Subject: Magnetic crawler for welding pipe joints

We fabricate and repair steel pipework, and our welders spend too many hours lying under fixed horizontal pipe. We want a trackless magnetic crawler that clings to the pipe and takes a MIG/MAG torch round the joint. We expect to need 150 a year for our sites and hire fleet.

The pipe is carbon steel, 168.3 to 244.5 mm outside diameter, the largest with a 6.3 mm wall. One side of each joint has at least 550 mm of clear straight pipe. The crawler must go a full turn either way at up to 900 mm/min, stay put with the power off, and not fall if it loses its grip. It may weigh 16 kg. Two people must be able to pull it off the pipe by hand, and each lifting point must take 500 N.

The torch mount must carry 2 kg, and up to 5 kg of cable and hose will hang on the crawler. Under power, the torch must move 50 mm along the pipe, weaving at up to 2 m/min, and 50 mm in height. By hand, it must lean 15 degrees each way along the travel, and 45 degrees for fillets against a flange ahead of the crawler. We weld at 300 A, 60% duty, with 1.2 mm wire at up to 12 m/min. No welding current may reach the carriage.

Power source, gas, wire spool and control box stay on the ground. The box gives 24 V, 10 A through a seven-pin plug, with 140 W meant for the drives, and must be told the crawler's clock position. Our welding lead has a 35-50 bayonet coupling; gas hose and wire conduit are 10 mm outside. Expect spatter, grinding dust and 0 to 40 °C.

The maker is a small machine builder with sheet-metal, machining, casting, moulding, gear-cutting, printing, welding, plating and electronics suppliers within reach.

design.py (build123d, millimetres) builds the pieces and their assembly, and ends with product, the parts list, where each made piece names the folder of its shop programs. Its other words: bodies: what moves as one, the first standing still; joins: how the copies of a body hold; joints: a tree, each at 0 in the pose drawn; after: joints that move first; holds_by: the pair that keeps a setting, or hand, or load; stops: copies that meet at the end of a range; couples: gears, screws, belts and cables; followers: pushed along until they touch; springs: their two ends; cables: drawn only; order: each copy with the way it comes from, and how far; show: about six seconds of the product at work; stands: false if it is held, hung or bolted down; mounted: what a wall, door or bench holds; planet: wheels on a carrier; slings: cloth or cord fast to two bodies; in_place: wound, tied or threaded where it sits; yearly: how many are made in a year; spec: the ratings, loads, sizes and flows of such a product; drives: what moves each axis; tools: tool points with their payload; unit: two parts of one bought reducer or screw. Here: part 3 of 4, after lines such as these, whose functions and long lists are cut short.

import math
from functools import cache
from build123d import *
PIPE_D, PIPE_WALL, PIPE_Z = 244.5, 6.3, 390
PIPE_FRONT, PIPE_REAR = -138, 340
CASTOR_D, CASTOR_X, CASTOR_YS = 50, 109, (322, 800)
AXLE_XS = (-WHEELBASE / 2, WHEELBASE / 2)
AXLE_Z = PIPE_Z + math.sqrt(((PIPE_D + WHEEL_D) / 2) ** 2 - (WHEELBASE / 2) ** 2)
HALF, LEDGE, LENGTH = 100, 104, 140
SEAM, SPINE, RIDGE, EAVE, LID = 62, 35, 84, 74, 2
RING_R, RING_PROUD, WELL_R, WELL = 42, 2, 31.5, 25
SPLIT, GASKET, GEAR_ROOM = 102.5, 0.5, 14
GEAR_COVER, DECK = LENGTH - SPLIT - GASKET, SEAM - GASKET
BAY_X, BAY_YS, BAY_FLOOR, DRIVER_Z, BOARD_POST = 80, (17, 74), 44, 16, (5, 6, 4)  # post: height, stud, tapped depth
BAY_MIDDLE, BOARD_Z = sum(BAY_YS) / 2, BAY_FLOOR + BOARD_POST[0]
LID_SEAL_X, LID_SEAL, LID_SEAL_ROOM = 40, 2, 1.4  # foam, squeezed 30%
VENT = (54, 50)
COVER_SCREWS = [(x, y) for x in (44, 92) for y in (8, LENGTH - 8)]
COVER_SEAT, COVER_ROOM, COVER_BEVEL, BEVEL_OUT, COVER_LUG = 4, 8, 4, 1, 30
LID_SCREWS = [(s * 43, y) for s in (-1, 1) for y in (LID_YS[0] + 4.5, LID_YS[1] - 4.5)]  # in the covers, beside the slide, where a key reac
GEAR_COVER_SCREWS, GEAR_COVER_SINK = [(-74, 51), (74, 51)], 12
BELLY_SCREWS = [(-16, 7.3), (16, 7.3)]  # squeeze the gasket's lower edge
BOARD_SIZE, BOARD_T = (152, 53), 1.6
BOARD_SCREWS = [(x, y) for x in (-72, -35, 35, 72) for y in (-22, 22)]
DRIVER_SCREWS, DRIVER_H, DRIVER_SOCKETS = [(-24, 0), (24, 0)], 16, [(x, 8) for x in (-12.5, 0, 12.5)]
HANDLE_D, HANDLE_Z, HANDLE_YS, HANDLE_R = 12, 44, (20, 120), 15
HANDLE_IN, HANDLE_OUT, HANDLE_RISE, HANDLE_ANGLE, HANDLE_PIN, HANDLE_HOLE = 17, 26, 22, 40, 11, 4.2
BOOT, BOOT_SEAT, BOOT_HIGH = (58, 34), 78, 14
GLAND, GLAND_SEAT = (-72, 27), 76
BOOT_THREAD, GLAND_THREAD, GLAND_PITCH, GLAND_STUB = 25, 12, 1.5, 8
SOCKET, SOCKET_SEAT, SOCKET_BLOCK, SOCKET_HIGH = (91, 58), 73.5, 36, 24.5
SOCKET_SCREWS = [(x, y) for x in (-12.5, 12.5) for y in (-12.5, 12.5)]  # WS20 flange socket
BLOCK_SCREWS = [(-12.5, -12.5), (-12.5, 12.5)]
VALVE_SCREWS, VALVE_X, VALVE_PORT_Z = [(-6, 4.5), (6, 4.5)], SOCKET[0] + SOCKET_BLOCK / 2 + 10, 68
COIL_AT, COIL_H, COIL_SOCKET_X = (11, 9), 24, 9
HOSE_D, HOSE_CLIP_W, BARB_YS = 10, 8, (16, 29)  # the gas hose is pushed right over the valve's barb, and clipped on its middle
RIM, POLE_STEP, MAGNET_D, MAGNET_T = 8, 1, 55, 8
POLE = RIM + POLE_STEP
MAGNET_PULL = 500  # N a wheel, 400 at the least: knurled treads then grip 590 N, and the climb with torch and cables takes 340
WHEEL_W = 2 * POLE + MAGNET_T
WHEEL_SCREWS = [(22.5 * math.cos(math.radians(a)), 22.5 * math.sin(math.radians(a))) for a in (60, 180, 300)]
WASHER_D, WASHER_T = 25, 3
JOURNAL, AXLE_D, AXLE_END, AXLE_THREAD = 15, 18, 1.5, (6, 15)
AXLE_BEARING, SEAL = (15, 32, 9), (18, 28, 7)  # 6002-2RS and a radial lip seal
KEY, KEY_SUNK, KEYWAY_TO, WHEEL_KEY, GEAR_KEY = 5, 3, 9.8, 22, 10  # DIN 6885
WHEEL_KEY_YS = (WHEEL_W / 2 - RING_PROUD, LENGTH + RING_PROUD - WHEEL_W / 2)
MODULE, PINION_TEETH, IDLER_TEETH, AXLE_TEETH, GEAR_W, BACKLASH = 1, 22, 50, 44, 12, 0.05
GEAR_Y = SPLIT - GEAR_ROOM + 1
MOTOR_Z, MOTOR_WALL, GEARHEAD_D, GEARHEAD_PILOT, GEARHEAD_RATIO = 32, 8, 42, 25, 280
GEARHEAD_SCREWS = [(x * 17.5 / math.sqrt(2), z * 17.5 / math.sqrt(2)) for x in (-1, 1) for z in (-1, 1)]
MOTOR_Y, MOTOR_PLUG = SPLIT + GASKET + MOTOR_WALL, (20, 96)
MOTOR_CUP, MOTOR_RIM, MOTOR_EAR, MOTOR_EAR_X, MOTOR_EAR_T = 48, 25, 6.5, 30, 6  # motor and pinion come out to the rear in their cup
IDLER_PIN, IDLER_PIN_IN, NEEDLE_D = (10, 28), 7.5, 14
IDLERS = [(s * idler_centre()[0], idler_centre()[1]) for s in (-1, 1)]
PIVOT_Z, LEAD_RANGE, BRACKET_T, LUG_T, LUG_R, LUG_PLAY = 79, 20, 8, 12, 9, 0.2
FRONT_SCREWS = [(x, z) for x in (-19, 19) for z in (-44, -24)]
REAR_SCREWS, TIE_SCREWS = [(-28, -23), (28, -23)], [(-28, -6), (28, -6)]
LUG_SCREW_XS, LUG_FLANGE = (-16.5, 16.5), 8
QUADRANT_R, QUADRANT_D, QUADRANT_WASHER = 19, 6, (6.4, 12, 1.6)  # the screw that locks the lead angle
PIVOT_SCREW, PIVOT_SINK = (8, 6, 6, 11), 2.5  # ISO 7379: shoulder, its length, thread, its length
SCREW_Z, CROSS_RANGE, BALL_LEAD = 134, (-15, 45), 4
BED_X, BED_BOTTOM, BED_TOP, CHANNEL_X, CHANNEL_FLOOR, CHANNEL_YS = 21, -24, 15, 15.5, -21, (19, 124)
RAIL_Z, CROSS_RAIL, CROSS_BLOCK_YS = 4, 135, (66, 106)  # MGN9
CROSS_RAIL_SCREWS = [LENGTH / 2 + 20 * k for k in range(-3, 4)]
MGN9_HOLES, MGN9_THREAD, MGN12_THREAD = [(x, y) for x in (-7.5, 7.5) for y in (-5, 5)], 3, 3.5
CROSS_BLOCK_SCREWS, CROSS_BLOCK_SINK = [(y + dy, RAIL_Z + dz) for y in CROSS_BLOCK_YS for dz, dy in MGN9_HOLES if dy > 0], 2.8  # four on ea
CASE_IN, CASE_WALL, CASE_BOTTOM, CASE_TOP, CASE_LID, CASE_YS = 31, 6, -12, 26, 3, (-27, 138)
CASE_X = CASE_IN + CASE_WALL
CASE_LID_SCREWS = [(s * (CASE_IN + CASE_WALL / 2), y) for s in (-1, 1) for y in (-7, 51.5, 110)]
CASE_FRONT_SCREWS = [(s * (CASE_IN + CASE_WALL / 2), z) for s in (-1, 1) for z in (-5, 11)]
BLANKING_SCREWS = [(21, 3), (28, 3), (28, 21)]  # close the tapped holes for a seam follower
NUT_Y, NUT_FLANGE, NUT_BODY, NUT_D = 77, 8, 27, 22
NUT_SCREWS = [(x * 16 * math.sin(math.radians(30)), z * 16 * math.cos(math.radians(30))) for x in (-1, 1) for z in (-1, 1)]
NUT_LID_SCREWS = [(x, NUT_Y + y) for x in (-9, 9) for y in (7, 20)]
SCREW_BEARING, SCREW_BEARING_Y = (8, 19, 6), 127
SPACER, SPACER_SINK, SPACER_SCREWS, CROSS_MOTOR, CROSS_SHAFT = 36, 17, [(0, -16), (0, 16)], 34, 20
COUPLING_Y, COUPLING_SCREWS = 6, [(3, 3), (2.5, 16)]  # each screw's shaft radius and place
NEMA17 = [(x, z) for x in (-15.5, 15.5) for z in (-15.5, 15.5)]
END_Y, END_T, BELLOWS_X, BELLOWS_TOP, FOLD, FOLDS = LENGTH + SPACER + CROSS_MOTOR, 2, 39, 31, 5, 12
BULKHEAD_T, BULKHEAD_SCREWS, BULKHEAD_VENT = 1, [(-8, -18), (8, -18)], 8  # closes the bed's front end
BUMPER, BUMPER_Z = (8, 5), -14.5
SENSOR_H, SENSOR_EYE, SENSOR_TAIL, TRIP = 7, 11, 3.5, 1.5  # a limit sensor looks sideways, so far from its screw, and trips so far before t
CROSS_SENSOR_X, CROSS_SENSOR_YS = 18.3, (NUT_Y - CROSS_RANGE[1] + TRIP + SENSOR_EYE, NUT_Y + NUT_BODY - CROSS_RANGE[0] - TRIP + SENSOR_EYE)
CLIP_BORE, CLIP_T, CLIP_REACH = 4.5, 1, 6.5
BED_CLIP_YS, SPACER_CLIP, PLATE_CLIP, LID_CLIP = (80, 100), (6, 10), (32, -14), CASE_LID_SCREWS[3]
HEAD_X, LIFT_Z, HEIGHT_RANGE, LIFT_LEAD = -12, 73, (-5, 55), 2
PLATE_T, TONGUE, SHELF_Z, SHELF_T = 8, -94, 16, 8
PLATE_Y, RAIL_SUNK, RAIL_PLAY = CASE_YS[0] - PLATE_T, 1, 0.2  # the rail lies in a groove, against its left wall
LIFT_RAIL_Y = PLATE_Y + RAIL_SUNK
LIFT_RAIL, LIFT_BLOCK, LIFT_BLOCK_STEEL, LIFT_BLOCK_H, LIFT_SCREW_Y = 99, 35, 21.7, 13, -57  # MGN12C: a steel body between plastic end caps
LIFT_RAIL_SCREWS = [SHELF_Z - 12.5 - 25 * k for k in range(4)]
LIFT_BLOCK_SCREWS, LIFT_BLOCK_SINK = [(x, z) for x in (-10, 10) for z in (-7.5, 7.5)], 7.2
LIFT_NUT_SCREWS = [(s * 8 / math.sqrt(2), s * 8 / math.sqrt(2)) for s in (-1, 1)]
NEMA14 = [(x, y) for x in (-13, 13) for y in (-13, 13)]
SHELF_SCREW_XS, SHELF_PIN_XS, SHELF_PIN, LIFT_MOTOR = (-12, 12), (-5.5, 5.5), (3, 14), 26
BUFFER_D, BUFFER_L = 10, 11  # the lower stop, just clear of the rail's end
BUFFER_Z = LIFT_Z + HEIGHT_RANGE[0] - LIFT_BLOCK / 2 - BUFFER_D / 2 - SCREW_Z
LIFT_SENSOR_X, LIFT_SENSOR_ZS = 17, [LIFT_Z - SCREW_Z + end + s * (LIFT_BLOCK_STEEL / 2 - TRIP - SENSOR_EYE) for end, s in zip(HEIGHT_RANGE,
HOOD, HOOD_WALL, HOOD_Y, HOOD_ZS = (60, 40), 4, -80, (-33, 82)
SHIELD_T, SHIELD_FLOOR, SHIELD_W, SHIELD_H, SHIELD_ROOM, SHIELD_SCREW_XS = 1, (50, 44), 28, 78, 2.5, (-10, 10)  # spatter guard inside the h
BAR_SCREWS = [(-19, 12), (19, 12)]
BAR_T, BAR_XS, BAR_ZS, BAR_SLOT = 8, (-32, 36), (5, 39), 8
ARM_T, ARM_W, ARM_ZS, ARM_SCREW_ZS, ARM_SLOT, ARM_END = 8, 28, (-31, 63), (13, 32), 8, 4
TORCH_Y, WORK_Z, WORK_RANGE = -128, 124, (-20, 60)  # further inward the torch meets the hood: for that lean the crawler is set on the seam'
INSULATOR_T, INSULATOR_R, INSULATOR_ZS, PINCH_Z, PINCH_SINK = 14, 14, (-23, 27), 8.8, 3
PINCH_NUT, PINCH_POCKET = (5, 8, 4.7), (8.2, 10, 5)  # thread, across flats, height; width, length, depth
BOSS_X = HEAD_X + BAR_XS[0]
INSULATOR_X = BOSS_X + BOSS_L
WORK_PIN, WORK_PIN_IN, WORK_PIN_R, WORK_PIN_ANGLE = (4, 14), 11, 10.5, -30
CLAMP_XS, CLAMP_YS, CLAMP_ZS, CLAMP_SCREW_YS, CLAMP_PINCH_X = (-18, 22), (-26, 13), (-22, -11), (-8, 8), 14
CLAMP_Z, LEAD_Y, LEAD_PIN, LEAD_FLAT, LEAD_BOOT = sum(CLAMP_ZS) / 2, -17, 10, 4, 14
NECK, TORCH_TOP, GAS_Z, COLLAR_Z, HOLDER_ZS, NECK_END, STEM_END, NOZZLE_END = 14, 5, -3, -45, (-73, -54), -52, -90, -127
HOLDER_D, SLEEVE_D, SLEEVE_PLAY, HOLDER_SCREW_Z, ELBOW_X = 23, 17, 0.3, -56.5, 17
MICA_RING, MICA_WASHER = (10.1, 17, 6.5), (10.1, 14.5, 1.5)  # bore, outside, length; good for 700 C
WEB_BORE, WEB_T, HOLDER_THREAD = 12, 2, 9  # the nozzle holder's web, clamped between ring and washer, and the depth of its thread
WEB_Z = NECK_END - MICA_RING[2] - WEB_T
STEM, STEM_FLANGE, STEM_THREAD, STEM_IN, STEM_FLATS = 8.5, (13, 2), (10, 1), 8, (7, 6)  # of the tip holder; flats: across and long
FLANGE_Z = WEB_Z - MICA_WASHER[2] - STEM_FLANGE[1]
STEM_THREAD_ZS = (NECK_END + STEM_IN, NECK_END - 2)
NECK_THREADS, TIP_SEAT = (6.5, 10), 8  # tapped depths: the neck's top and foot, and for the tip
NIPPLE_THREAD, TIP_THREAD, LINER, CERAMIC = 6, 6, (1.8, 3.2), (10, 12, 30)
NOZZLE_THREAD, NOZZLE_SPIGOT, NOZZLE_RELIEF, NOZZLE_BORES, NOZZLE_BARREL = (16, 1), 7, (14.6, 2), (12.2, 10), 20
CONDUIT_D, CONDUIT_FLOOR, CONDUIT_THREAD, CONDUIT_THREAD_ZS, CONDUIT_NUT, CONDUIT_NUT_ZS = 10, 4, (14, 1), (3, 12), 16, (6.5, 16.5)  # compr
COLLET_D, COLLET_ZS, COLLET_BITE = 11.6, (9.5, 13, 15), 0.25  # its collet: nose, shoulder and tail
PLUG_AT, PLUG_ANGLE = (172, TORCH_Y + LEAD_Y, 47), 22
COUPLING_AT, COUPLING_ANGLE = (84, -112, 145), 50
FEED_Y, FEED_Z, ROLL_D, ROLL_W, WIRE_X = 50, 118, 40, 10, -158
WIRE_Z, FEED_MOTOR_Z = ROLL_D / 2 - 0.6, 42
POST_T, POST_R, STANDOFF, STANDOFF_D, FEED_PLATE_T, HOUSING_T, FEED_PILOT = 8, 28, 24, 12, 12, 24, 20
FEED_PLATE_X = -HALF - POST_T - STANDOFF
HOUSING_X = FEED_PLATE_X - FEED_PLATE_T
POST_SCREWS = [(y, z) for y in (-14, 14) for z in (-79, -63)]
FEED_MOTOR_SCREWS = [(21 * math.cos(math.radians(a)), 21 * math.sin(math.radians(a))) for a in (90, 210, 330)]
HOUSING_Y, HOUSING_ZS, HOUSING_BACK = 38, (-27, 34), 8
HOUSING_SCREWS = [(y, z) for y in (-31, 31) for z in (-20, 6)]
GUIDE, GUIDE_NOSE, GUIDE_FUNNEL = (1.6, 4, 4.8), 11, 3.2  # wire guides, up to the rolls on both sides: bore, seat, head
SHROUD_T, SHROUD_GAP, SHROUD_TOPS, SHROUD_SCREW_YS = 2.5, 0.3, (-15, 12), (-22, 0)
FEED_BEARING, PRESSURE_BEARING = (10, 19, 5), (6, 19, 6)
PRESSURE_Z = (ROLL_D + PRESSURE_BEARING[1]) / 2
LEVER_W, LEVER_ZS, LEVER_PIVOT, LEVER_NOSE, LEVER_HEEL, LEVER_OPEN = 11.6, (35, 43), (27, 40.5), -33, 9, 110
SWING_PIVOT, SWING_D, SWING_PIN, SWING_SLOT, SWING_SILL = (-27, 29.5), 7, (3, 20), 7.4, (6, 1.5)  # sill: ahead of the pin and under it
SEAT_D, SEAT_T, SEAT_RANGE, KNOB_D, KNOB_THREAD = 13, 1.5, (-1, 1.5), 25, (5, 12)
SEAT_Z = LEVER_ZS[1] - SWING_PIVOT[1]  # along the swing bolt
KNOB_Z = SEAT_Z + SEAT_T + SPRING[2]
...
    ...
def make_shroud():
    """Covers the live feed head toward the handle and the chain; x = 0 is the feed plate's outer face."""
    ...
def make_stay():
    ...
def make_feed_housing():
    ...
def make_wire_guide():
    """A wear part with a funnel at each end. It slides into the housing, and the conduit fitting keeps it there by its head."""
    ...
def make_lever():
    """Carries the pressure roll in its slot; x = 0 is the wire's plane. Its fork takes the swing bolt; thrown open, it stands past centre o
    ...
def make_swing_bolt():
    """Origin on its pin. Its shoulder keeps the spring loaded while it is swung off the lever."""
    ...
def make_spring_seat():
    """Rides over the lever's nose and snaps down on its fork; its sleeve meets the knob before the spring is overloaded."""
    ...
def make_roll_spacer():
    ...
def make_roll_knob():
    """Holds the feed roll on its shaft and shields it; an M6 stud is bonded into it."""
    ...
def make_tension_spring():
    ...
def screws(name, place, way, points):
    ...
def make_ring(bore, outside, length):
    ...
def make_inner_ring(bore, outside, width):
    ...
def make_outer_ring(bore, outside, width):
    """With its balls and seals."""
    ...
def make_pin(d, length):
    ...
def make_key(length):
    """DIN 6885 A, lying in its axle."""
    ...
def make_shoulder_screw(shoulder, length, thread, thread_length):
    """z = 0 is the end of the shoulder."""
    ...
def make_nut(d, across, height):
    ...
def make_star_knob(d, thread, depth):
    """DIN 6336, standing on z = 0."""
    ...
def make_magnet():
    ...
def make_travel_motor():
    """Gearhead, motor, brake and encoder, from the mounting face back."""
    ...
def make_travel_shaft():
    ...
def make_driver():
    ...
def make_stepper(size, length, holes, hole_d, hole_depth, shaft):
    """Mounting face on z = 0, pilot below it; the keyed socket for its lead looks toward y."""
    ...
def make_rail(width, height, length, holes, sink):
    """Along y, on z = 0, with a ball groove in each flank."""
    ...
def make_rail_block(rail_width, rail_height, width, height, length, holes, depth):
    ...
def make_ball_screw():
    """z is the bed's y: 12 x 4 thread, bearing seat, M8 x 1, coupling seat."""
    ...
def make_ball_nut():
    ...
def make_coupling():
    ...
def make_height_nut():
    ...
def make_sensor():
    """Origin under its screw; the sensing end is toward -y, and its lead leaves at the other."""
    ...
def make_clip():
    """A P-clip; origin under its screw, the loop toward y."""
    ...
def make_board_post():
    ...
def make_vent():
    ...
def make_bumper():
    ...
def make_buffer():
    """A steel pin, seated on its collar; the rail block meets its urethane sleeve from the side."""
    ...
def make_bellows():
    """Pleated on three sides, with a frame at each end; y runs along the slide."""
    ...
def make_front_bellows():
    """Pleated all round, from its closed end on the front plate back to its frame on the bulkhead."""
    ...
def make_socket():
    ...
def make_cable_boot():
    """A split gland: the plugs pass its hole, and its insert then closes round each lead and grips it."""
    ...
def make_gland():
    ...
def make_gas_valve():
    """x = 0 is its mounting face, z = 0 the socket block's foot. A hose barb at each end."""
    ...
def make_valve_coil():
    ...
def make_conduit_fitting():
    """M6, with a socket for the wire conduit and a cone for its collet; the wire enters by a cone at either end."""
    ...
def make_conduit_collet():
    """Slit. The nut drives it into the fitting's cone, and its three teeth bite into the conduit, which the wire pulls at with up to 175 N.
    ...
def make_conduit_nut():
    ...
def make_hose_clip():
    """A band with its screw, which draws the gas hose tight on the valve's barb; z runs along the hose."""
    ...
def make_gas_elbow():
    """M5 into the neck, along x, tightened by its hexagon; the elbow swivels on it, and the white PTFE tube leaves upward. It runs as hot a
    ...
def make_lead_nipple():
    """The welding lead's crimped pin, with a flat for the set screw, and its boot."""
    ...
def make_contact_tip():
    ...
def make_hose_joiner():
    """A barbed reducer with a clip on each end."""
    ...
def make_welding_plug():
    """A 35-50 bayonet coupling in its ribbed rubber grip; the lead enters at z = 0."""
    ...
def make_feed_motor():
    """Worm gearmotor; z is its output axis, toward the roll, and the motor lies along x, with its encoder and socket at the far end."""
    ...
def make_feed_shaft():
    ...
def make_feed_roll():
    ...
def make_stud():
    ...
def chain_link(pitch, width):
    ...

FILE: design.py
def make_chain():
    """Hangs from a snap link on each handle and passes round the pipe; its spare end is hooked back on the left. Origin on the pipe's axis."""
    top = AXLE_Z - PIPE_Z + HANDLE_Z + HANDLE_D / 2
    snap = 26
    with BuildLine(Plane.XZ, mode=Mode.PRIVATE) as line:
        Polyline((CHAIN_XS[0], top - snap), (-CHAIN_R, 0))
        CenterArc((0, 0), CHAIN_R, 180, 180)
        Polyline((CHAIN_R, 0), (CHAIN_XS[1], top - snap))
    path = line.wire()
    count = round(path.length / CHAIN_PITCH) | 1
    joints = [path @ (k / count) for k in range(count + 1)]
    link = chain_link(path.length / count, CHAIN_WIDTH)
    with BuildPart() as chain:
        links = []
        for k, (a, b) in enumerate(zip(joints, joints[1:])):
            links.append(Plane((a + b) / 2, x_dir=b - a, z_dir=BACK).location * Rot(90 * (k % 2), 0, 0) * link)
        for x in CHAIN_XS:
            links.append(Plane((x, 0, top - snap / 2 + 0.15), x_dir=UP, z_dir=RIGHT).location * chain_link(snap + 0.3, HANDLE_D + 2 * CHAIN_WIRE + 1.5))
        for k in range(CHAIN_TAIL):
            out, drop = polar((k + 0.5) * path.length / count, 81)
            links.append(Plane((CHAIN_XS[0] - out, 0, top - snap - drop), x_dir=(*polar(1, 81)[:1], 0, polar(1, 81)[1]), z_dir=BACK).location * Rot(90 * (k % 2), 0, 0) * link)
        out, drop = polar(CHAIN_TAIL * path.length / count, 81)
        a, b = Vector(CHAIN_XS[0] - out, 0, top - snap - drop), joints[CHAIN_TAIL + 1]
        links.append(Plane((a + b) / 2, x_dir=b - a, z_dir=BACK).location * Rot(45, 0, 0) * chain_link((b - a).length, CHAIN_WIDTH))
        add(links)
    return chain.part


def make_pipe():
    """The work, with the weld bead under the torch; z is the body's y."""
    r = PIPE_D / 2
    with BuildPart() as pipe:
        turned((r - PIPE_WALL, PIPE_FRONT), (r, PIPE_FRONT), (r, TORCH_Y - 7), (r + 1.2, TORCH_Y - 3), (r + 1.2, TORCH_Y + 3), (r, TORCH_Y + 7), (r, PIPE_REAR), (r - PIPE_WALL, PIPE_REAR))
    return pipe.part


def make_pipe_stand():
    """The workshop's wheeled stand, with the face plate that the pipe is tacked to."""
    deck = (CASTOR_D + 22, CASTOR_D + 52)
    with BuildPart() as stand:
        for x in (-CASTOR_X, CASTOR_X):
            block((x - 15, x + 15), (CASTOR_YS[0] - 15, CASTOR_YS[1] + 15), deck)
            for y in CASTOR_YS:
                with on(BACK, [(x, y - 12, CASTOR_D / 2)]):
                    Cylinder(CASTOR_D / 2, 24, align=ABOVE)
                    Cylinder(10, 30, align=ABOVE)
                block((x - 18, x + 18), (y - 15, y + 15), (CASTOR_D - 8, deck[0]))
        block((-CASTOR_X, CASTOR_X), (PIPE_REAR + 40, CASTOR_YS[1]), deck)
        block((-45, 45), (PIPE_REAR + 60, PIPE_REAR + 180), (deck[1], PIPE_Z + 50))
        with on(BACK, [(0, PIPE_REAR, PIPE_Z)]):
            Cylinder(PIPE_D / 2 + 8, 15, align=ABOVE)
            Cylinder(40, 60, align=ABOVE)
    return stand.part


# ---- Frames of the sub-assemblies
CARRIAGE = Pos(0, 0, AXLE_Z)
TRUNNION = CARRIAGE * Pos(0, 0, PIVOT_Z)
SLIDE = CARRIAGE * Pos(0, 0, SCREW_Z)
SHELF = SLIDE * Pos(HEAD_X, LIFT_SCREW_Y, SHELF_Z)
HEAD = CARRIAGE * Pos(HEAD_X, 0, LIFT_Z)
TORCH = CARRIAGE * Pos(0, TORCH_Y, WORK_Z)
FEEDER = CARRIAGE * Pos(0, FEED_Y, FEED_Z)
SOCKET_FOOT = CARRIAGE * Pos(*SOCKET, SOCKET_SEAT)


def shaft_at(x, z, angle, y=0):
    """A place on a shaft that is parallel to the axles, with its key at angle."""
    u, v = polar(1, angle)
    return CARRIAGE * seat((x, y, z), BACK, (u, 0, v))


AXLES = [shaft_at(x, 0, a) for x, a in zip(AXLE_XS, AXLE_ANGLES)]
WHEELS = [axle * end for axle in AXLES for end in (Pos(0, 0, -RING_PROUD), Pos(0, 0, LENGTH + RING_PROUD) * Rot(180, 0, 0))]
AXLE_BEARINGS = [axle * Pos(0, 0, y) for axle in AXLES for y in (WELL, LENGTH - WELL - AXLE_BEARING[2])]
IDLER_PLACES = [shaft_at(*c, a, GEAR_Y) for c, a in zip(IDLERS, IDLER_ANGLES)]
TRAVEL_MOTOR = shaft_at(0, MOTOR_Z, 90, MOTOR_Y)
CROSS_RAILS = [SLIDE * Plane((s * BED_X, 0, RAIL_Z), x_dir=(0, 0, -s), z_dir=(s, 0, 0)).location for s in (-1, 1)]
SCREW_BEARINGS = [SLIDE * seat((0, SCREW_BEARING_Y + k * SCREW_BEARING[2], 0), BACK) for k in (0, 1)]
FEED_MOTOR = FEEDER * seat((-HALF, 0, 0), LEFT, FRONT)
SWING = FEEDER * Pos(WIRE_X, *SWING_PIVOT)
CONDUIT_ENDS = [TORCH * Pos(0, 0, TORCH_TOP), *[FEEDER * seat((WIRE_X, s * HOUSING_Y, WIRE_Z), (0, s, 0)) for s in (-1, 1)]]
MOTOR_SEAT = CARRIAGE * seat((0, SPLIT + GASKET, MOTOR_Z), BACK)
CLIPS = [*[SLIDE * seat((CROSS_SENSOR_X, y, BED_TOP), UP, FRONT) for y in BED_CLIP_YS], SLIDE * seat((BED_X, LENGTH + SPACER_CLIP[0], SPACER_CLIP[1]), RIGHT),
         SLIDE * seat((*LID_CLIP, CASE_TOP + CASE_LID + CLIP_T), UP, BACK), SLIDE * seat((PLATE_CLIP[0], PLATE_Y, PLATE_CLIP[1]), FRONT, LEFT)]
UNDER_CLIP = SLIDE * seat((*LID_CLIP, CASE_TOP + CASE_LID), UP, FRONT)  # shares the screw of the clip on the case's lid

if __name__ == "__main__":
    outer_pole, inner_pole, guard_ring, magnet, wheel_washer = make_outer_pole(), make_inner_pole(), make_guard_ring(), make_magnet(), make_wheel_washer()
    axle, axle_gear, idler, gear_spacer, handle = make_axle(), make_axle_gear(), make_idler(), make_gear_spacer(), make_handle()
    cross_rail = make_rail(9, 6.5, CROSS_RAIL, [y - LENGTH / 2 for y in CROSS_RAIL_SCREWS], 3.5)
    cross_block = make_rail_block(9, 6.5, 20, CASE_IN - BED_X, 29, MGN9_HOLES, MGN9_THREAD)
    sensor, bumper, fitting, standoff, lug = make_sensor(), make_bumper(), make_conduit_fitting(), make_standoff(), make_lug()
    cover_gasket, board_post, clip, wire_guide = make_cover_gasket(), make_board_post(), make_clip(), make_wire_guide()
    collet, conduit_nut = make_conduit_collet(), make_conduit_nut()
    rail_middle = SHELF_Z - LIFT_RAIL / 2
    stay_angle = math.degrees(math.atan2(STAY_ENDS[1][1] - STAY_ENDS[0][1], STAY_ENDS[1][0] - STAY_ENDS[0][0]))
    assembly = Compound(children=[
        Location((0, 0, 0)) * make_pipe_stand(),  # Pipe stand-1
        seat((0, 0, PIPE_Z), BACK) * make_pipe(),  # Pipe-1
        CARRIAGE * make_body(),  # Body-1
        CARRIAGE * Pos(0, SPLIT, 0) * make_gasket(),  # Gasket-1
        CARRIAGE * Pos(0, SPLIT + GASKET, 0) * make_gear_cover(),  # Gear cover-1
        *[CARRIAGE * Pos(0, 0, z) * Rot(0, turn, 0) * cover_gasket for z, turn in ((SEAM, 180), (DECK, 0))],  # Cover gasket
        CARRIAGE * Pos(0, 0, SEAM) * make_right_cover(),  # Right cover-1
        CARRIAGE * Pos(0, 0, SEAM) * make_left_cover(),  # Left cover-1
        CARRIAGE * Pos(0, 0, RIDGE - LID) * make_lid(),  # Lid-1
        CARRIAGE * Pos(0, 0, RIDGE - LID - LID_SEAL_ROOM) * make_lid_seal(),  # Lid seal-1
        *[CARRIAGE * Pos(s * HALF, sum(HANDLE_YS) / 2, HANDLE_Z) * Rot(0, 0, 90 - 90 * s) * handle for s in (-1, 1)],  # Handle
        Pos(0, HANDLE_YS[0], PIPE_Z) * make_chain(),  # Safety chain-1
        CARRIAGE * Pos(0, BAY_MIDDLE, BOARD_Z) * make_drive_board(),  # Drive board-1
        *[CARRIAGE * Pos(x, BAY_MIDDLE + y, BAY_FLOOR) * board_post for x, y in BOARD_SCREWS],  # Board post
        CARRIAGE * Pos(0, BAY_MIDDLE, DRIVER_Z) * make_driver(),  # Travel driver-1
        SOCKET_FOOT * make_socket_block(),  # Socket block-1
        SOCKET_FOOT * Pos(0, 0, SOCKET_HIGH) * make_socket(),  # Control socket-1
        SOCKET_FOOT * Pos(SOCKET_BLOCK / 2, 0, 0) * make_gas_valve(),  # Gas valve-1
        SOCKET_FOOT * Pos(SOCKET_BLOCK / 2 + COIL_AT[0], 0, COIL_AT[1]) * make_valve_coil(),  # Valve coil-1
        CARRIAGE * seat((VALVE_X, SOCKET[1] - sum(BARB_YS) / 2, VALVE_PORT_Z), FRONT, UP) * make_hose_clip(),  # Hose clip-1
        CARRIAGE * Pos(*BOOT, BOOT_SEAT) * make_cable_boot(),  # Cable boot-1
        CARRIAGE * Pos(*GLAND, GLAND_SEAT) * make_gland(),  # Gland-1
        *screws("Gear cover screw", CARRIAGE, BACK, [(x, LENGTH - GEAR_COVER_SINK, z) for x, z in GEAR_COVER_SCREWS]),  # Gear cover screw

        *screws("Belly screw", CARRIAGE, BACK, [(x, LENGTH, z) for x, z in BELLY_SCREWS]),  # Belly screw
        *screws("Handle screw", CARRIAGE, UP, [(s * (HALF - HANDLE_PIN), y, DECK - 4.5) for s in (-1, 1) for y in HANDLE_YS]),  # Handle screw
        *screws("Driver screw", CARRIAGE, UP, [(x, BAY_MIDDLE + y, DRIVER_Z + 2.5) for x, y in DRIVER_SCREWS]),  # Driver screw
        *screws("Board screw", CARRIAGE, UP, [(x, BAY_MIDDLE + y, BOARD_Z + BOARD_T) for x, y in BOARD_SCREWS]),  # Board screw
        *screws("Cover screw", CARRIAGE, UP, [(s * x, y, SEAM + COVER_SEAT) for s in (-1, 1) for x, y in COVER_SCREWS]),  # Cover screw
        *screws("Lid screw", CARRIAGE, UP, [(x, y, RIDGE) for x, y in LID_SCREWS]),  # Lid screw
        CARRIAGE * seat((VENT[0], 0, VENT[1]), FRONT) * make_vent(),  # Vent plug-1
        *screws("Block screw", SOCKET_FOOT, DOWN, [(x, y, SEAM + COVER_ROOM - SOCKET_SEAT) for x, y in BLOCK_SCREWS]),  # Block screw
        *screws("Socket screw", SOCKET_FOOT, UP, [(x, y, SOCKET_HIGH + 2.5) for x, y in SOCKET_SCREWS]),  # Socket screw
        *screws("Valve screw", SOCKET_FOOT, RIGHT, [(SOCKET_BLOCK / 2 + 20, y, z) for y, z in VALVE_SCREWS]),  # Valve screw
        *[place * axle for place in AXLES],  # Axle
        *[place * make_inner_ring(*AXLE_BEARING) for place in AXLE_BEARINGS],  # Axle bearing inner
        *[place * make_outer_ring(*AXLE_BEARING) for place in AXLE_BEARINGS],  # Axle bearing outer
        *[place * Pos(0, 0, SPLIT - GEAR_ROOM - SEAL[2]) * make_ring(*SEAL) for place in AXLES],  # Lip seal
        *[place * Pos(0, 0, GEAR_Y + GEAR_W / 2) * make_key(GEAR_KEY) for place in AXLES],  # Gear key
        *[place * Pos(0, 0, GEAR_Y) * axle_gear for place in AXLES],  # Axle gear
        *[place * Pos(0, 0, GEAR_Y + GEAR_W) * gear_spacer for place in AXLES],  # Gear spacer
        *[place * Pos(0, 0, y) * make_key(WHEEL_KEY) for place in AXLES for y in WHEEL_KEY_YS],  # Wheel key
        *[place * Pos(0, 0, WHEEL_W) * make_ring(JOURNAL + 0.1, 20, RING_PROUD + WELL - WHEEL_W) for place in WHEELS],  # Wheel shim
        *[place * outer_pole for place in WHEELS],  # Outer pole
        *[place * Pos(0, 0, POLE) * magnet for place in WHEELS],  # Ring magnet
        *[place * Pos(0, 0, RIM + 0.05) * guard_ring for place in WHEELS],  # Guard ring
        *[place * Pos(0, 0, WHEEL_W) * Rot(180, 0, 0) * inner_pole for place in WHEELS],  # Inner pole
        *[s for place in WHEELS for s in screws("Wheel screw", place, DOWN, [(x, y, 4.2) for x, y in WHEEL_SCREWS])],  # Wheel screw
        *[place * Rot(180, 0, 0) * wheel_washer for place in WHEELS],  # Wheel washer
        *[s for place in WHEELS for s in screws("Axle screw", place, DOWN, [(0, 0, -WASHER_T)])],  # Axle screw
        *[place * Pos(0, 0, -1 - IDLER_PIN_IN) * make_pin(*IDLER_PIN) for place in IDLER_PLACES],  # Idler pin
        *[place * Pos(0, 0, y) * make_ring(10.1, 24, 1) for place in IDLER_PLACES for y in (-1, GEAR_W + 0.2)],  # Thrust washer
        *[place * Pos(0, 0, 0.1) * idler for place in IDLER_PLACES],  # Idler
        *[place * Pos(0, 0, 0.1) * make_ring(10.04, NEEDLE_D, GEAR_W) for place in IDLER_PLACES],  # Needle bearing
        TRAVEL_MOTOR * make_travel_motor(),  # Travel motor-1
        TRAVEL_MOTOR * make_travel_shaft(),  # Travel shaft-1
        MOTOR_SEAT * make_motor_cup(),  # Motor cup-1
        *screws("Gearhead screw", MOTOR_SEAT, DOWN, [(x, y, 4.5) for x, y in GEARHEAD_SCREWS]),  # Gearhead screw
        *screws("Motor screw", MOTOR_SEAT, UP, [(s * MOTOR_EAR_X, 0, GEAR_COVER + MOTOR_EAR_T) for s in (-1, 1)]),  # Motor screw
        shaft_at(0, MOTOR_Z, 90, GEAR_Y) * make_pinion(),  # Pinion-1
        shaft_at(0, MOTOR_Z, 90, GEAR_Y - 1) * make_ring(4.3, 12, 1),  # Pinion washer-1
        *screws("Pinion screw", CARRIAGE, FRONT, [(0, GEAR_Y - 1, MOTOR_Z)]),  # Pinion screw
        TRUNNION * make_front_bracket(),  # Front bracket-1
        TRUNNION * Pos(0, LENGTH, 0) * make_rear_bracket(),  # Rear bracket-1
        *screws("Front bracket screw", TRUNNION, FRONT, [(x, 4.2 - BRACKET_T, z) for x, z in FRONT_SCREWS]),  # Front bracket screw
        *screws("Rear bracket screw", TRUNNION, BACK, [(x, LENGTH + BRACKET_T, z) for x, z in REAR_SCREWS]),  # Rear bracket screw
        *screws("Tie screw", TRUNNION, BACK, [(x, LENGTH + BRACKET_T, z) for x, z in TIE_SCREWS]),  # Tie screw
        *[TRUNNION * Pos(0, y, 0) * lug for y in (LUG_PLAY, LENGTH - LUG_T)],  # Lug
        *screws("Lug screw", SLIDE, DOWN, [(x, y, BED_BOTTOM - LUG_FLANGE) for y in (LUG_PLAY + LUG_T / 2, LENGTH - LUG_T / 2) for x in LUG_SCREW_XS]),  # Lug screw
        *[TRUNNION * seat((0, y, 0), way) * make_shoulder_screw(*PIVOT_SCREW) for y, way in ((LUG_PLAY, FRONT), (LENGTH, BACK))],  # Pivot screw
        TRUNNION * seat((0, LENGTH + BRACKET_T, QUADRANT_R), BACK) * make_ring(*QUADRANT_WASHER),  # Clamp washer-1
        *screws("Quadrant screw", TRUNNION, BACK, [(0, LENGTH + BRACKET_T + QUADRANT_WASHER[2], QUADRANT_R)]),  # Quadrant screw
        SLIDE * make_bed(),  # Bed-1
        *[place * Pos(0, LENGTH / 2, 0) * cross_rail for place in CROSS_RAILS],  # Cross rail
        *[place * Pos(0, y, 0) * cross_block for place in CROSS_RAILS for y in CROSS_BLOCK_YS],  # Cross block
        *[s for place in CROSS_RAILS for s in screws("Cross rail screw", place, UP, [(0, y, 3) for y in CROSS_RAIL_SCREWS])],  # Cross rail screw
        SLIDE * seat((0, 0, 0), BACK) * make_ball_screw(),  # Ball screw-1
        SLIDE * seat((0, NUT_Y, 0), BACK) * make_ball_nut(),  # Ball nut-1
        SLIDE * Pos(0, NUT_Y, 0) * make_nut_bracket(),  # Nut bracket-1
        *screws("Ball nut screw", SLIDE, FRONT, [(x, NUT_Y - NUT_FLANGE, z) for x, z in NUT_SCREWS]),  # Ball nut screw
        *[place * make_inner_ring(*SCREW_BEARING) for place in SCREW_BEARINGS],  # Screw bearing inner
        *[place * make_outer_ring(*SCREW_BEARING) for place in SCREW_BEARINGS],  # Screw bearing outer
        SLIDE * seat((0, LENGTH - 1, 0), BACK) * make_ring(8.1, 11, 1),  # Screw shim-1
        SLIDE * seat((0, LENGTH, 0), BACK) * make_nut(8, 13, 4),  # Lock nut-1
        SLIDE * seat((0, LENGTH + COUPLING_Y, 0), BACK) * make_coupling(),  # Coupling-1
        *screws("Coupling screw", SLIDE, RIGHT, [(r + 5, LENGTH + COUPLING_Y + y, 0) for r, y in COUPLING_SCREWS]),  # Coupling screw
        SLIDE * Pos(0, LENGTH, 0) * make_motor_spacer(),  # Motor spacer-1
        *screws("Spacer screw", SLIDE, BACK, [(x, LENGTH + SPACER - SPACER_SINK, z) for x, z in SPACER_SCREWS]),  # Spacer screw
        SLIDE * seat((0, LENGTH + SPACER, 0), BACK) * make_stepper(42, CROSS_MOTOR, NEMA17, 3.3, CROSS_MOTOR, 5),  # Cross motor-1
        SLIDE * seat((0, LENGTH + SPACER - CROSS_SHAFT, 0), BACK) * make_pin(5, CROSS_SHAFT + CROSS_MOTOR - 4.1),  # Cross rotor-1
        SLIDE * Pos(0, END_Y, 0) * make_end_plate(),  # End plate-1
        *screws("Cross motor screw", SLIDE, BACK, [(x, END_Y + END_T, z) for x, z in NEMA17]),  # Cross motor screw
        SLIDE * seat((0, CHANNEL_YS[0], BUMPER_Z), FRONT) * bumper,  # Bumper-1
        SLIDE * seat((0, CHANNEL_YS[1], BUMPER_Z), BACK) * bumper,  # Bumper-2
        SHELF * Pos(0, -11.5, 0) * bumper,  # Bumper-3
        *[SLIDE * Pos(CROSS_SENSOR_X, y, BED_TOP) * sensor for y in CROSS_SENSOR_YS],  # Limit sensor
        SLIDE * seat((HEAD_X + LIFT_SENSOR_X, PLATE_Y, LIFT_SENSOR_ZS[0]), FRONT) * sensor,  # Limit sensor-3
        SLIDE * seat((HEAD_X + LIFT_SENSOR_X, PLATE_Y - SENSOR_H, LIFT_SENSOR_ZS[1]), BACK) * sensor,  # Limit sensor-4
        *screws("Sensor screw", SLIDE, UP, [(CROSS_SENSOR_X, y, BED_TOP + SENSOR_H) for y in CROSS_SENSOR_YS]),  # Sensor screw
        *screws("Sensor screw", SLIDE, FRONT, [(HEAD_X + LIFT_SENSOR_X, PLATE_Y - SENSOR_H, z) for z in LIFT_SENSOR_ZS]),  # Sensor screw
        *[place * clip for place in (*CLIPS, UNDER_CLIP)],  # Cable clip
        *[s for place in CLIPS for s in screws("Clip screw", place, UP, [(0, 0, CLIP_T)])],  # Clip screw
        SLIDE * make_bulkhead(),  # Bulkhead-1
        *screws("Bulkhead screw", SLIDE, FRONT, [(x, -BULKHEAD_T, z) for x, z in BULKHEAD_SCREWS]),  # Bulkhead screw
        SLIDE * Pos(0, CASE_YS[0], 0) * make_front_bellows(),  # Front bellows-1
        SLIDE * Pos(-CASE_IN, 0, 0) * make_left_side(),  # Left side-1
        SLIDE * Pos(CASE_IN, 0, 0) * make_right_side(),  # Right side-1
        *[c for s in (-1, 1) for c in screws("Cross block screw", SLIDE, (s, 0, 0), [(s * (CASE_X - CROSS_BLOCK_SINK), y, z) for y, z in CROSS_BLOCK_SCREWS])],  # Cross block screw
        SLIDE * Pos(0, 0, CASE_TOP) * make_case_lid(),  # Case lid-1
        *screws("Case lid screw", SLIDE, UP, [(x, y, CASE_TOP + CASE_LID) for x, y in CASE_LID_SCREWS + NUT_LID_SCREWS if (x, y) != LID_CLIP]),  # Case lid screw
        SLIDE * Pos(0, CASE_YS[1], 0) * make_bellows(),  # Bellows-1
        SLIDE * Pos(0, PLATE_Y, 0) * make_front_plate(),  # Front plate-1
        *screws("Case front screw", SLIDE, FRONT, [(x, PLATE_Y, z) for x, z in CASE_FRONT_SCREWS]),  # Case front screw
        *screws("Blanking screw", SLIDE, FRONT, [(x, PLATE_Y, z) for x, z in BLANKING_SCREWS]),  # Blanking screw
        SLIDE * seat((HEAD_X, LIFT_RAIL_Y, rail_middle), FRONT) * make_rail(12, 8, LIFT_RAIL, [z - rail_middle for z in LIFT_RAIL_SCREWS], 4.5),  # Height rail-1
        HEAD * seat((0, LIFT_RAIL_Y, 0), FRONT) * make_rail_block(12, 8, 27, LIFT_BLOCK_H, LIFT_BLOCK, LIFT_BLOCK_SCREWS, MGN12_THREAD),  # Height block-1
        *screws("Height rail screw", SLIDE, FRONT, [(HEAD_X, LIFT_RAIL_Y - 3.5, z) for z in LIFT_RAIL_SCREWS]),  # Height rail screw
        SLIDE * seat((HEAD_X, LIFT_RAIL_Y, BUFFER_Z), FRONT) * make_buffer(),  # Buffer-1
        SHELF * make_shelf(),  # Shelf-1
        *screws("Shelf screw", SLIDE, UP, [(HEAD_X + x, PLATE_Y + PLATE_T / 2, SHELF_Z + SHELF_T) for x in SHELF_SCREW_XS]),  # Shelf screw
        *[SLIDE * seat((HEAD_X + x, PLATE_Y + PLATE_T / 2, SHELF_Z + SHELF_T), DOWN) * make_pin(*SHELF_PIN) for x in SHELF_PIN_XS],  # Shelf pin
        SHELF * Pos(0, 0, SHELF_T) * make_stepper(35, LIFT_MOTOR, NEMA14, 3, 4.5, 8),  # Height motor-1
        SHELF * Pos(0, 0, -105) * make_pin(8, 105 + SHELF_T + LIFT_MOTOR - 4.1),  # Lead screw-1
        *screws("Height motor screw", SHELF, DOWN, [(x, y, 3.2) for x, y in NEMA14]),  # Height motor screw
        HEAD * Pos(0, LIFT_SCREW_Y, 0) * make_nut_block(),  # Nut block-1
        HEAD * Pos(0, LIFT_SCREW_Y, -LIFT_BLOCK / 2) * make_height_nut(),  # Height nut-1
        *screws("Height nut screw", HEAD, DOWN, [(x, LIFT_SCREW_Y + y, -LIFT_BLOCK / 2 - 3.5) for x, y in LIFT_NUT_SCREWS]),  # Height nut screw
        *screws("Height block screw", HEAD, FRONT, [(x, HOOD_Y + HOOD_WALL + LIFT_BLOCK_SINK, z) for x, z in LIFT_BLOCK_SCREWS]),  # Height block screw
        SLIDE * Pos(HEAD_X, 0, TONGUE) * make_spatter_guard(),  # Spatter guard-1
        *screws("Guard screw", SLIDE, DOWN, [(HEAD_X + x, PLATE_Y + PLATE_T / 2, TONGUE - SHIELD_T) for x in SHIELD_SCREW_XS]),  # Guard screw
        HEAD * Pos(0, HOOD_Y, 0) * make_hood(),  # Hood-1
        HEAD * Pos(0, HOOD_Y - BAR_T, 0) * make_cross_bar(),  # Cross bar-1
        *screws("Bar screw", HEAD, FRONT, [(x, HOOD_Y - BAR_T + 4.2, z) for x, z in BAR_SCREWS]),  # Bar screw
        HEAD * Pos(BAR_XS[0], HOOD_Y, 0) * make_torch_arm(),  # Torch arm-1
        *screws("Arm screw", HEAD, LEFT, [(BAR_XS[0] - ARM_T, HOOD_Y - BAR_T / 2, z) for z in ARM_SCREW_ZS]),  # Arm screw
        TORCH * seat((BOSS_X, 0, 0), RIGHT) * make_pivot_boss(),  # Pivot boss-1
        TORCH * seat((BOSS_X - ARM_T, 0, 0), LEFT) * make_ring(6.4, 17, 3),  # Boss washer-1
        *screws("Boss screw", TORCH, LEFT, [(BOSS_X - ARM_T - 3, 0, 0)]),  # Boss screw
        TORCH * Pos(INSULATOR_X, 0, 0) * make_insulator(),  # Insulator-1
        TORCH * seat((INSULATOR_X + WORK_PIN_IN, *polar(WORK_PIN_R, WORK_PIN_ANGLE)), LEFT) * make_pin(*WORK_PIN),  # Work stop pin-1
        *screws("Pinch screw", TORCH, FRONT, [(INSULATOR_X + INSULATOR_T / 2, PINCH_SINK - INSULATOR_R, PINCH_Z)]),  # Pinch screw
        TORCH * seat((INSULATOR_X + INSULATOR_T / 2, INSULATOR_R - PINCH_POCKET[2], PINCH_Z), BACK, UP) * make_nut(*PINCH_NUT),  # Pinch nut-1
        TORCH * make_torch_clamp(),  # Torch clamp-1
        *screws("Clamp screw", TORCH, LEFT, [(INSULATOR_X + 6, y, CLAMP_Z) for y in CLAMP_SCREW_YS]),  # Clamp screw
        *screws("Torch screw", TORCH, BACK, [(CLAMP_PINCH_X, CLAMP_YS[1] - 4.5, CLAMP_Z)]),  # Torch screw
        TORCH * make_torch_neck(),  # Torch neck-1
        TORCH * make_torch_sleeve(),  # Torch sleeve-1
        TORCH * Pos(0, 0, WEB_Z + WEB_T) * make_ring(*MICA_RING),  # Mica ring-1
        TORCH * Pos(0, 0, WEB_Z - MICA_WASHER[2]) * make_ring(*MICA_WASHER),  # Mica washer-1
        TORCH * make_tip_holder(),  # Tip holder-1
        TORCH * Rot(0, 0, -60) * make_nozzle_holder(),  # Nozzle holder-1
        *screws("Holder screw", TORCH * Rot(0, 0, -60), RIGHT, [(MICA_RING[1] / 2 + 3, 0, HOLDER_SCREW_Z)]),  # Holder screw
        TORCH * make_nozzle(),  # Nozzle-1
        TORCH * Pos(0, 0, FLANGE_Z - CERAMIC[2]) * make_ring(*CERAMIC),  # Nozzle liner-1
        TORCH * Pos(0, 0, STEM_END) * make_contact_tip(),  # Contact tip-1
        TORCH * Pos(0, 0, STEM_END + TIP_THREAD) * make_ring(*LINER, TORCH_TOP - NIPPLE_THREAD - STEM_END - TIP_THREAD),  # Neck liner-1
        TORCH * Pos(0, 0, GAS_Z) * make_gas_elbow(),  # Gas elbow-1
        TORCH * Pos(0, LEAD_Y, CLAMP_ZS[1]) * make_lead_nipple(),  # Lead nipple-1
        *screws("Lead end screw", TORCH, RIGHT, [(LEAD_FLAT + 16, LEAD_Y, CLAMP_Z)]),  # Lead end screw
        *[place * fitting for place in CONDUIT_ENDS],  # Conduit fitting
        *[place * collet for place in CONDUIT_ENDS],  # Conduit collet
        *[place * conduit_nut for place in CONDUIT_ENDS],  # Conduit nut
        CARRIAGE * Pos(*COUPLING_AT) * Rot(0, 180 - COUPLING_ANGLE, 0) * make_hose_joiner(),  # Hose joiner-1
        CARRIAGE * Pos(*PLUG_AT) * Rot(0, 180 - PLUG_ANGLE, 0) * make_welding_plug(),  # Welding plug-1
        FEEDER * Pos(-HALF, 0, 0) * make_feeder_post(),  # Feeder post-1
        *screws("Post screw", FEEDER, LEFT, [(-HALF - POST_T, y, z) for y, z in POST_SCREWS]),  # Post screw
        FEED_MOTOR * make_feed_motor(),  # Feed motor-1
        FEED_MOTOR * make_feed_shaft(),  # Feed shaft-1
        *[FEEDER * seat((FEED_PLATE_X, y, z), RIGHT) * standoff for y, z in FEED_MOTOR_SCREWS],  # Standoff
        FEEDER * Pos(FEED_PLATE_X, 0, 0) * make_feed_plate(),  # Feed plate-1
        *screws("Feed motor screw", FEEDER, LEFT, [(HOUSING_X + 7.5, y, z) for y, z in FEED_MOTOR_SCREWS]),  # Feed motor screw
        FEEDER * Pos(STAY_ENDS[0][0], POST_R + 2, STAY_ENDS[0][1]) * Rot(90, 0, stay_angle) * make_stay(),  # Stay-1
        *screws("Stay screw", FEEDER, BACK, [(x, POST_R + 2, z) for x, z in STAY_ENDS]),  # Stay screw
        FEEDER * Pos(HOUSING_X, 0, 0) * make_feed_housing(),  # Feed housing-1
        *screws("Housing screw", FEEDER, LEFT, [(HOUSING_X - HOUSING_T + 8, y, z) for y, z in HOUSING_SCREWS]),  # Housing screw
        *[FEEDER * seat((WIRE_X, s * GUIDE_NOSE, WIRE_Z), (0, s, 0)) * wire_guide for s in (-1, 1)],  # Wire guide
        FEEDER * Pos(HOUSING_X, 0, 0) * make_shroud(),  # Shroud-1
        *screws("Shroud screw", FEEDER, DOWN, [(FEED_PLATE_X - FEED_PLATE_T / 2, y, HOUSING_ZS[0] - SHROUD_T) for y in SHROUD_SCREW_YS]),  # Shroud screw
        FEEDER * seat((HOUSING_X, 0, 0), LEFT) * make_inner_ring(*FEED_BEARING),  # Feed bearing inner-1
        FEEDER * seat((HOUSING_X, 0, 0), LEFT) * make_outer_ring(*FEED_BEARING),  # Feed bearing outer-1
        FEEDER * seat((HOUSING_X - FEED_BEARING[2], 0, 0), LEFT) * make_roll_spacer(),  # Roll spacer-1
        FEED_MOTOR * Pos(0, 0, -HALF - WIRE_X) * make_feed_roll(),  # Feed roll-1
        FEEDER * seat((WIRE_X - ROLL_W / 2, 0, 0), LEFT, DOWN) * make_roll_knob(),  # Roll knob-1
        FEEDER * seat((WIRE_X - ROLL_W / 2 - 15, 0, 0), LEFT) * make_stud(),  # Knob stud-1
        FEEDER * Pos(WIRE_X, 0, 0) * make_lever(),  # Lever-1
        FEEDER * seat((HOUSING_X - HOUSING_BACK, *LEVER_PIVOT), LEFT) * make_shoulder_screw(*LEVER_SCREW),  # Lever screw-1
        FEEDER * seat((WIRE_X + 5.5, 0, PRESSURE_Z), LEFT) * make_pin(6, 12),  # Pressure pin-1
        FEEDER * seat((WIRE_X + 3, 0, PRESSURE_Z), LEFT) * make_inner_ring(*PRESSURE_BEARING),  # Pressure roll inner-1
        FEEDER * seat((WIRE_X + 3, 0, PRESSURE_Z), LEFT) * make_outer_ring(*PRESSURE_BEARING),  # Pressure roll outer-1
        SWING * make_swing_bolt(),  # Swing bolt-1
        FEEDER * seat((HOUSING_X - HOUSING_T, *SWING_PIVOT), RIGHT) * make_pin(*SWING_PIN),  # Swing pin-1
        SWING * Pos(0, 0, SEAT_Z) * make_spring_seat(),  # Spring seat-1
        SWING * Pos(0, 0, SEAT_Z + SEAT_T) * make_tension_spring(),  # Tension spring-1
        SWING * Pos(0, 0, KNOB_Z) * make_star_knob(KNOB_D, *KNOB_THREAD),  # Tension knob-1
    ])

# ---- The product
ALUMINIUM, STEEL = "aluminium 6061-T6", "steel"
MADE = {
    **{name: (ALUMINIUM, "aluminium") for name in (
        "Body", "Gear cover", "Right cover", "Left cover", "Socket block", "Front bracket", "Rear bracket", "Lug", "Bed", "Motor spacer", "Nut bracket",
        "Left side", "Right side", "Front plate", "Shelf", "Nut block", "Hood", "Cross bar", "Torch arm", "Pivot boss", "Feeder post", "Standoff", "Feed housing", "Lever")},
    **{name: ("aluminium 5052-H32", "aluminium") for name in ("Lid", "Case lid", "End plate", "Stay")},
    **{name: ("stainless steel 303", "stainless steel") for name in ("Axle", "Wheel washer", "Gear spacer", "Roll spacer")},
    **{name: ("mild steel S235", "steel") for name in ("Outer pole", "Inner pole")},
    **{name: ("alloy steel 42CrMo4", "blackened steel") for name in ("Axle gear", "Idler", "Pinion")},
    **{name: ("brass C360", "brass") for name in ("Guard ring", "Torch clamp", "Torch neck", "Nozzle holder")},
    "Nozzle": ("copper", "nickel"), "Handle": ("stainless steel 304", "stainless steel"), "Gasket": ("card", "#3f5c48 plastic"), "Drive board": ("FR4", "green plastic"),
    "Insulator": ("silicone-glass laminate", "#e6cfa6 plastic"), "Feed plate": ("phenolic laminate", "black plastic"), "Torch sleeve": ("PTFE", "black plastic"),
    "Roll knob": ("PA12", "black plastic"), "Tension spring": ("stainless steel 304", "stainless steel"),
    "Motor cup": (ALUMINIUM, "aluminium"), "Cover gasket": ("card", "#4a4a4a plastic"), "Lid seal": ("foam", "black rubber"), "Spatter guard": ("stainless steel 304", "stainless steel"),
    "Shroud": ("PA12", "black plastic"), "Wire guide": ("brass C360", "brass"), "Swing bolt": ("stainless steel 303", "stainless steel"), "Spring seat": ("stainless steel 303", "stainless steel"),
    "Bulkhead": ("stainless steel 304", "stainless steel"), "Tip holder": ("copper", "copper"),
}


def thread(d, pitch, start, end, male=False):
    return {"male": male, "d": d, "pitch": pitch, "from": list(start), "to": list(end)}


def bought(name, material, finish, grams=None, threads=None, **words):
    return {"bought": name, "material": material, "finish": finish, **({"grams": grams} if grams else {}), **({"threads": threads} if threads else {}), **words}

MADE_THREADS = {"Nozzle": [thread(*NOZZLE_THREAD, (0, 0, HOLDER_ZS[0] + NOZZLE_SPIGOT), (0, 0, HOLDER_ZS[0] + NOZZLE_RELIEF[1]), True)],
                "Nozzle holder": [thread(*NOZZLE_THREAD, (0, 0, HOLDER_ZS[0]), (0, 0, HOLDER_ZS[0] + HOLDER_THREAD))],
                "Tip holder": [thread(*STEM_THREAD, *[(0, 0, z) for z in STEM_THREAD_ZS], True)],
                "Torch neck": [thread(*STEM_THREAD, (0, 0, NECK_END), (0, 0, NECK_END + NECK_THREADS[1]))],
                "Swing bolt": [thread(KNOB_THREAD[0], PITCH[KNOB_THREAD[0]], *[(0, 0, z) for z in SWING_THREAD_ZS[::-1]], True)]}
TRAVEL_UNIT = f"brushless servo motor 24 V 50 W 3000 rpm with encoder, spring brake and planetary gearbox {GEARHEAD_RATIO}:1"
CROSS_UNIT = "stepper motor NEMA 17 x 34 with through holes and 20 mm shaft, 24 V 1.3 A, 0.28 N m"
HEIGHT_UNIT = "linear stepper motor NEMA 14, 24 V 0.8 A, 0.12 N m, with Tr8 x 2 lead screw and bronze nut"
FEED_UNIT = "wire feed motor 24 V 40 W with encoder and worm gearbox, 125 rpm, insulated shaft"
BALL_UNIT, VALVE_UNIT = "ball screw 12 x 4 with flange nut 22 x 35, four holes on 32, ends machined", "solenoid gas valve 24 V 5 W"
CONDUIT_UNIT = f"compression fitting M6 for {CONDUIT_D} mm wire conduit, with toothed collet and nut, holds 400 N"
CROSS_GUIDE, HEIGHT_GUIDE = "linear guide MGN9 x 135 with two MGN9C blocks", f"linear guide MGN12 x {LIFT_RAIL} with MGN12C block"
BOUGHT = {
    "Pipe": bought("steel pipe 244.5 x 6.3", "mild steel S235", "#6f675f paint"),
    "Pipe stand": bought("wheeled pipe stand with face plate", "mild steel S235", "#3c3c3a paint"),
    "Safety chain": bought("long-link chain 2.2 x 20 with three snap links", STEEL, "zinc steel", 70),
    "Travel driver": bought("brushless speed controller 24 V 5 A, step and direction, with adjustable current limit, enable, alarm and count outputs", "aluminium", "black paint", 60),
    "Control socket": bought("circular flange socket WS20, 7 pins, 10 A", "zinc", "chrome", 35),
    "Gas valve": bought(VALVE_UNIT, "brass", "brass", 90), "Valve coil": bought(VALVE_UNIT, "plastic", "black plastic", 50),
    "Cable boot": bought("split cable gland M25 x 1.5 with insert for eight leads, IP54", "plastic", "black plastic", 15, [thread(BOOT_THREAD, GLAND_PITCH, (0, 0, 0), (0, 0, -GLAND_STUB), True)]),
    "Vent plug": bought("membrane vent M5, IP67", "stainless steel", "blackened steel", None, [thread(5, 0.8, (0, 0, 0), (0, 0, -6), True)]),
    "Board post": bought("hexagon spacer M3 x 5, male and female", "brass", "nickel", None,
                         [thread(3, 0.5, (0, 0, 0), (0, 0, -BOARD_POST[1]), True), thread(3, 0.5, (0, 0, BOARD_POST[0]), (0, 0, BOARD_POST[0] - BOARD_POST[2]))]),
    "Cable clip": bought("nylon P-clip 4.5 for M3", "plastic", "black plastic"),
    "Gland": {"bought": "GLAND M12", "finish": "black plastic"},
    **{f"{name} {ring}": {"bought": f"BEARING {size}"} for name, size in (("Axle bearing", 6002), ("Screw bearing", 698), ("Feed bearing", 6800), ("Pressure roll", 626)) for ring in ("inner", "outer")},
    "Lip seal": bought("radial shaft seal 18 x 28 x 7 FKM", "rubber FKM", "brown rubber", 5),
    "Gear key": bought("parallel key DIN 6885 A 5 x 5 x 10", STEEL, STEEL), "Wheel key": bought("parallel key DIN 6885 A 5 x 5 x 22", STEEL, STEEL),
    "Wheel shim": bought("shim ring 15 x 20 x 1", "stainless steel", "stainless steel"), "Screw shim": bought("shim ring 8 x 11 x 1", STEEL, STEEL),
    "Ring magnet": bought(f"ring magnet NdFeB N42SH 55 x 22 x 8, axial, three holes, {MAGNET_PULL} N between steel poles", STEEL, "nickel", 116),
    "Idler pin": bought("hardened and ground dowel pin ISO 8734 10 x 28, h6", STEEL, STEEL), "Work stop pin": bought("hardened dowel pin ISO 8734 4 x 14", STEEL, STEEL), "Pressure pin": {"bought": "ISO2338 6x12"},
    "Swing pin": {"bought": "ISO2338 {}x{}".format(*SWING_PIN)}, "Shelf pin": {"bought": "ISO2338 {}x{}".format(*SHELF_PIN)},
    "Thrust washer": bought("thrust washer AS1024", STEEL, STEEL), "Needle bearing": bought("needle bearing HK1012", STEEL, STEEL, 5),
    "Travel motor": bought(TRAVEL_UNIT, STEEL, "black paint", 950, [thread(4, 0.7, (x, y, 0), (x, y, 8)) for x, y in GEARHEAD_SCREWS]),
    "Travel shaft": bought(TRAVEL_UNIT, STEEL, STEEL, 30, [thread(4, 0.7, (0, 0, GEAR_Y - MOTOR_Y + 0.3), (0, 0, GEAR_Y - MOTOR_Y + 11.3))]),
    "Pinion washer": bought("washer ISO 7093 M4", STEEL, "zinc steel"), "Clamp washer": {"bought": "ISO7089 M6"}, "Boss washer": bought("heavy washer DIN 7349 M6", STEEL, "zinc steel"),
    "Pivot screw": bought("shoulder screw ISO 7379 8 x 6, M6", STEEL, "blackened steel", None, [thread(6, 1, (0, 0, 0), (0, 0, -PIVOT_SCREW[3]), True)]),
    "Lever screw": bought("shoulder screw ISO 7379 6 x 12, M5", STEEL, "blackened steel", None, [thread(5, 0.8, (0, 0, 0), (0, 0, -LEVER_SCREW[3]), True)]),
    "Tension knob": bought("star knob DIN 6336 25, M5 bush", "plastic", "black plastic", 8, [thread(5, 0.8, (0, 0, 0), (0, 0, KNOB_THREAD[1]))]),
    "Cross rail": bought(CROSS_GUIDE, STEEL, STEEL, 51), "Height rail": bought(HEIGHT_GUIDE, STEEL, STEEL, 65),
    "Cross block": bought(CROSS_GUIDE, STEEL, STEEL, 16, [thread(3, 0.5, (x, y, 10), (x, y, 10 - MGN9_THREAD)) for x, y in MGN9_HOLES]),
    "Height block": bought(HEIGHT_GUIDE, STEEL, STEEL, 34, [thread(3, 0.5, (x, y, LIFT_BLOCK_H), (x, y, LIFT_BLOCK_H - MGN12_THREAD)) for x, y in LIFT_BLOCK_SCREWS]),
    "Ball screw": bought(BALL_UNIT, STEEL, STEEL, 105, [thread(8, 1, (0, 0, LENGTH + 5), (0, 0, LENGTH - 1), True)]), "Ball nut": bought(BALL_UNIT, STEEL, STEEL, 110),
    "Lock nut": {"bought": "ISO4035 M8x1"}, "Coupling": bought("beam coupling 19 x 19, bores 5 and 6", "aluminium", "aluminium", 12, [thread(3, 0.5, (9.5, 0, z), (r, 0, z)) for r, z in COUPLING_SCREWS]),
    "Cross motor": bought(CROSS_UNIT, STEEL, "black paint", 225), "Cross rotor": bought(CROSS_UNIT, STEEL, STEEL),
    "Height motor": bought(HEIGHT_UNIT, STEEL, "#a9a3a8 paint", 130, [thread(3, 0.5, (x, y, 0), (x, y, 4.5)) for x, y in NEMA14]),
    "Lead screw": bought(HEIGHT_UNIT, STEEL, "stainless steel", 50), "Height nut": bought(HEIGHT_UNIT, "bronze", "bronze", 12),
    "Bumper": {"bought": "FOOT 8x5"}, "Buffer": bought(f"steel stop pin {BUFFER_D} x {BUFFER_L} with collar and urethane sleeve, M4", STEEL, "black rubber", None, [thread(4, 0.7, (0, 0, 0), (0, 0, -7), True)]),
    "Limit sensor": bought("inductive proximity sensor 7 x 7 x 18, side sensing, 2 mm on all metals, 24 V NPN, with lead and plug", "plastic", "black plastic", 5),
    "Bellows": bought("pleated way cover, flame-resistant, 12 folds, 30 to 120 long", "fabric", "#23222a plastic", 40),
    "Front bellows": bought("closed rectangular bellows 61 x 38, flame-resistant, 6 folds, 10 to 80 long", "fabric", "#23222a plastic", 12),
    "Contact tip": bought("contact tip M6, 1.2 mm, CuCrZr", "copper", "copper", None, [thread(6, 1, (0, 0, 0), (0, 0, TIP_THREAD), True)]),
    "Gas elbow": bought("all-metal swivel push-in elbow M5 for 6 mm PTFE tube, FKM seals, 150 C", "brass", "nickel", 8, [thread(5, 0.8, (NECK / 2, 0, 0), (NECK / 2 - 3.5, 0, 0), True)]),
    "Lead nipple": bought("welding lead end with 10 mm pin and boot, 50 mm2, 300 A", "copper", "black rubber", 20),
    "Pinch nut": {"bought": "ISO4032 M5"},
    "Nozzle liner": bought("alumina ceramic tube 12 x 10 x 30", "ceramic", "white plastic", 4),
    "Conduit fitting": bought(CONDUIT_UNIT, "brass", "brass", None, [thread(6, 1, (0, 0, 0), (0, 0, -NIPPLE_THREAD), True), thread(*CONDUIT_THREAD, *[(0, 0, z) for z in CONDUIT_THREAD_ZS[::-1]], True)]),
    "Conduit collet": bought(CONDUIT_UNIT, "brass", "brass"),
    "Conduit nut": bought(CONDUIT_UNIT, "brass", "brass", None, [thread(*CONDUIT_THREAD, (0, 0, CONDUIT_NUT_ZS[0]), (0, 0, COLLET_ZS[1]))]),
    "Mica ring": bought("phlogopite mica insulating ring 10 x 17 x 6.5, 700 C", "mica", "#3a332c plastic", 2),
    "Mica washer": bought("phlogopite mica insulating washer 10 x 14.5 x 1.5, 700 C", "mica", "#3a332c plastic", 0.3),
    "Hose clip": bought("mini hose clip 9 to 11", "stainless steel", "blackened steel", 4),
    "Neck liner": bought("coiled steel wire liner 1.8 x 3.2, cut to length", STEEL, STEEL, 3),
    "Hose joiner": bought("barbed reducer 6 to 10 with two hose clips", "stainless steel", "stainless steel", 15),
    "Welding plug": bought("welding cable coupling 35-50, 300 A", "rubber", "#c8323c plastic", 130),
    "Feed motor": bought(FEED_UNIT, STEEL, "#a6a4a6 paint", 620, [thread(5, 0.8, (x, y, 0), (x, y, -10)) for x, y in FEED_MOTOR_SCREWS]),
    "Feed shaft": bought(FEED_UNIT, STEEL, STEEL, 65, [thread(6, 1, (0, 0, FEED_SHAFT_END), (0, 0, FEED_SHAFT_END - 12))]),
    "Feed roll": bought("wire feed roll 40 x 10, knurled V groove 1.2, hardened", STEEL, STEEL), "Knob stud": {"bought": "ROD M6x25"},
    **{name: {"bought": size, "finish": "stainless steel" if name in ("Wheel screw", "Axle screw") else "blackened steel"} for name, size in SCREWS.items()},
}


def every(name, last, first=1):
    return [f"{name}-{k}" for k in range(first, last + 1)]


def one(*names):
    return [f"{name}-1" for name in names]


def point(place, *xyz):
    return [round(v, 3) for v in (place * Pos(*xyz)).position]


def put(copies, way=None, travel=30):
    return {"put": copies, "from": list(way), "travel": travel} if way else {"put": copies}


def group(name, steps, way, travel):
    return [{"group": name, "steps": steps}, put(["@" + name], way, travel)]


def wheel_copies(k):
    return [f"{name}-{k}" for name in ("Inner pole", "Ring magnet", "Guard ring", "Outer pole", "Wheel shim", "Wheel key", "Wheel washer", "Axle screw", "Axle bearing inner")] + every("Wheel screw", 3 * k, 3 * k - 2)


def axle_copies(k):
    return [f"{name}-{k}" for name in ("Axle", "Gear key", "Axle gear", "Gear spacer")] + wheel_copies(2 * k - 1) + wheel_copies(2 * k)


def key_way(k):
    u, v = polar(1, AXLE_ANGLES[k - 1])
    return (u, 0, v)
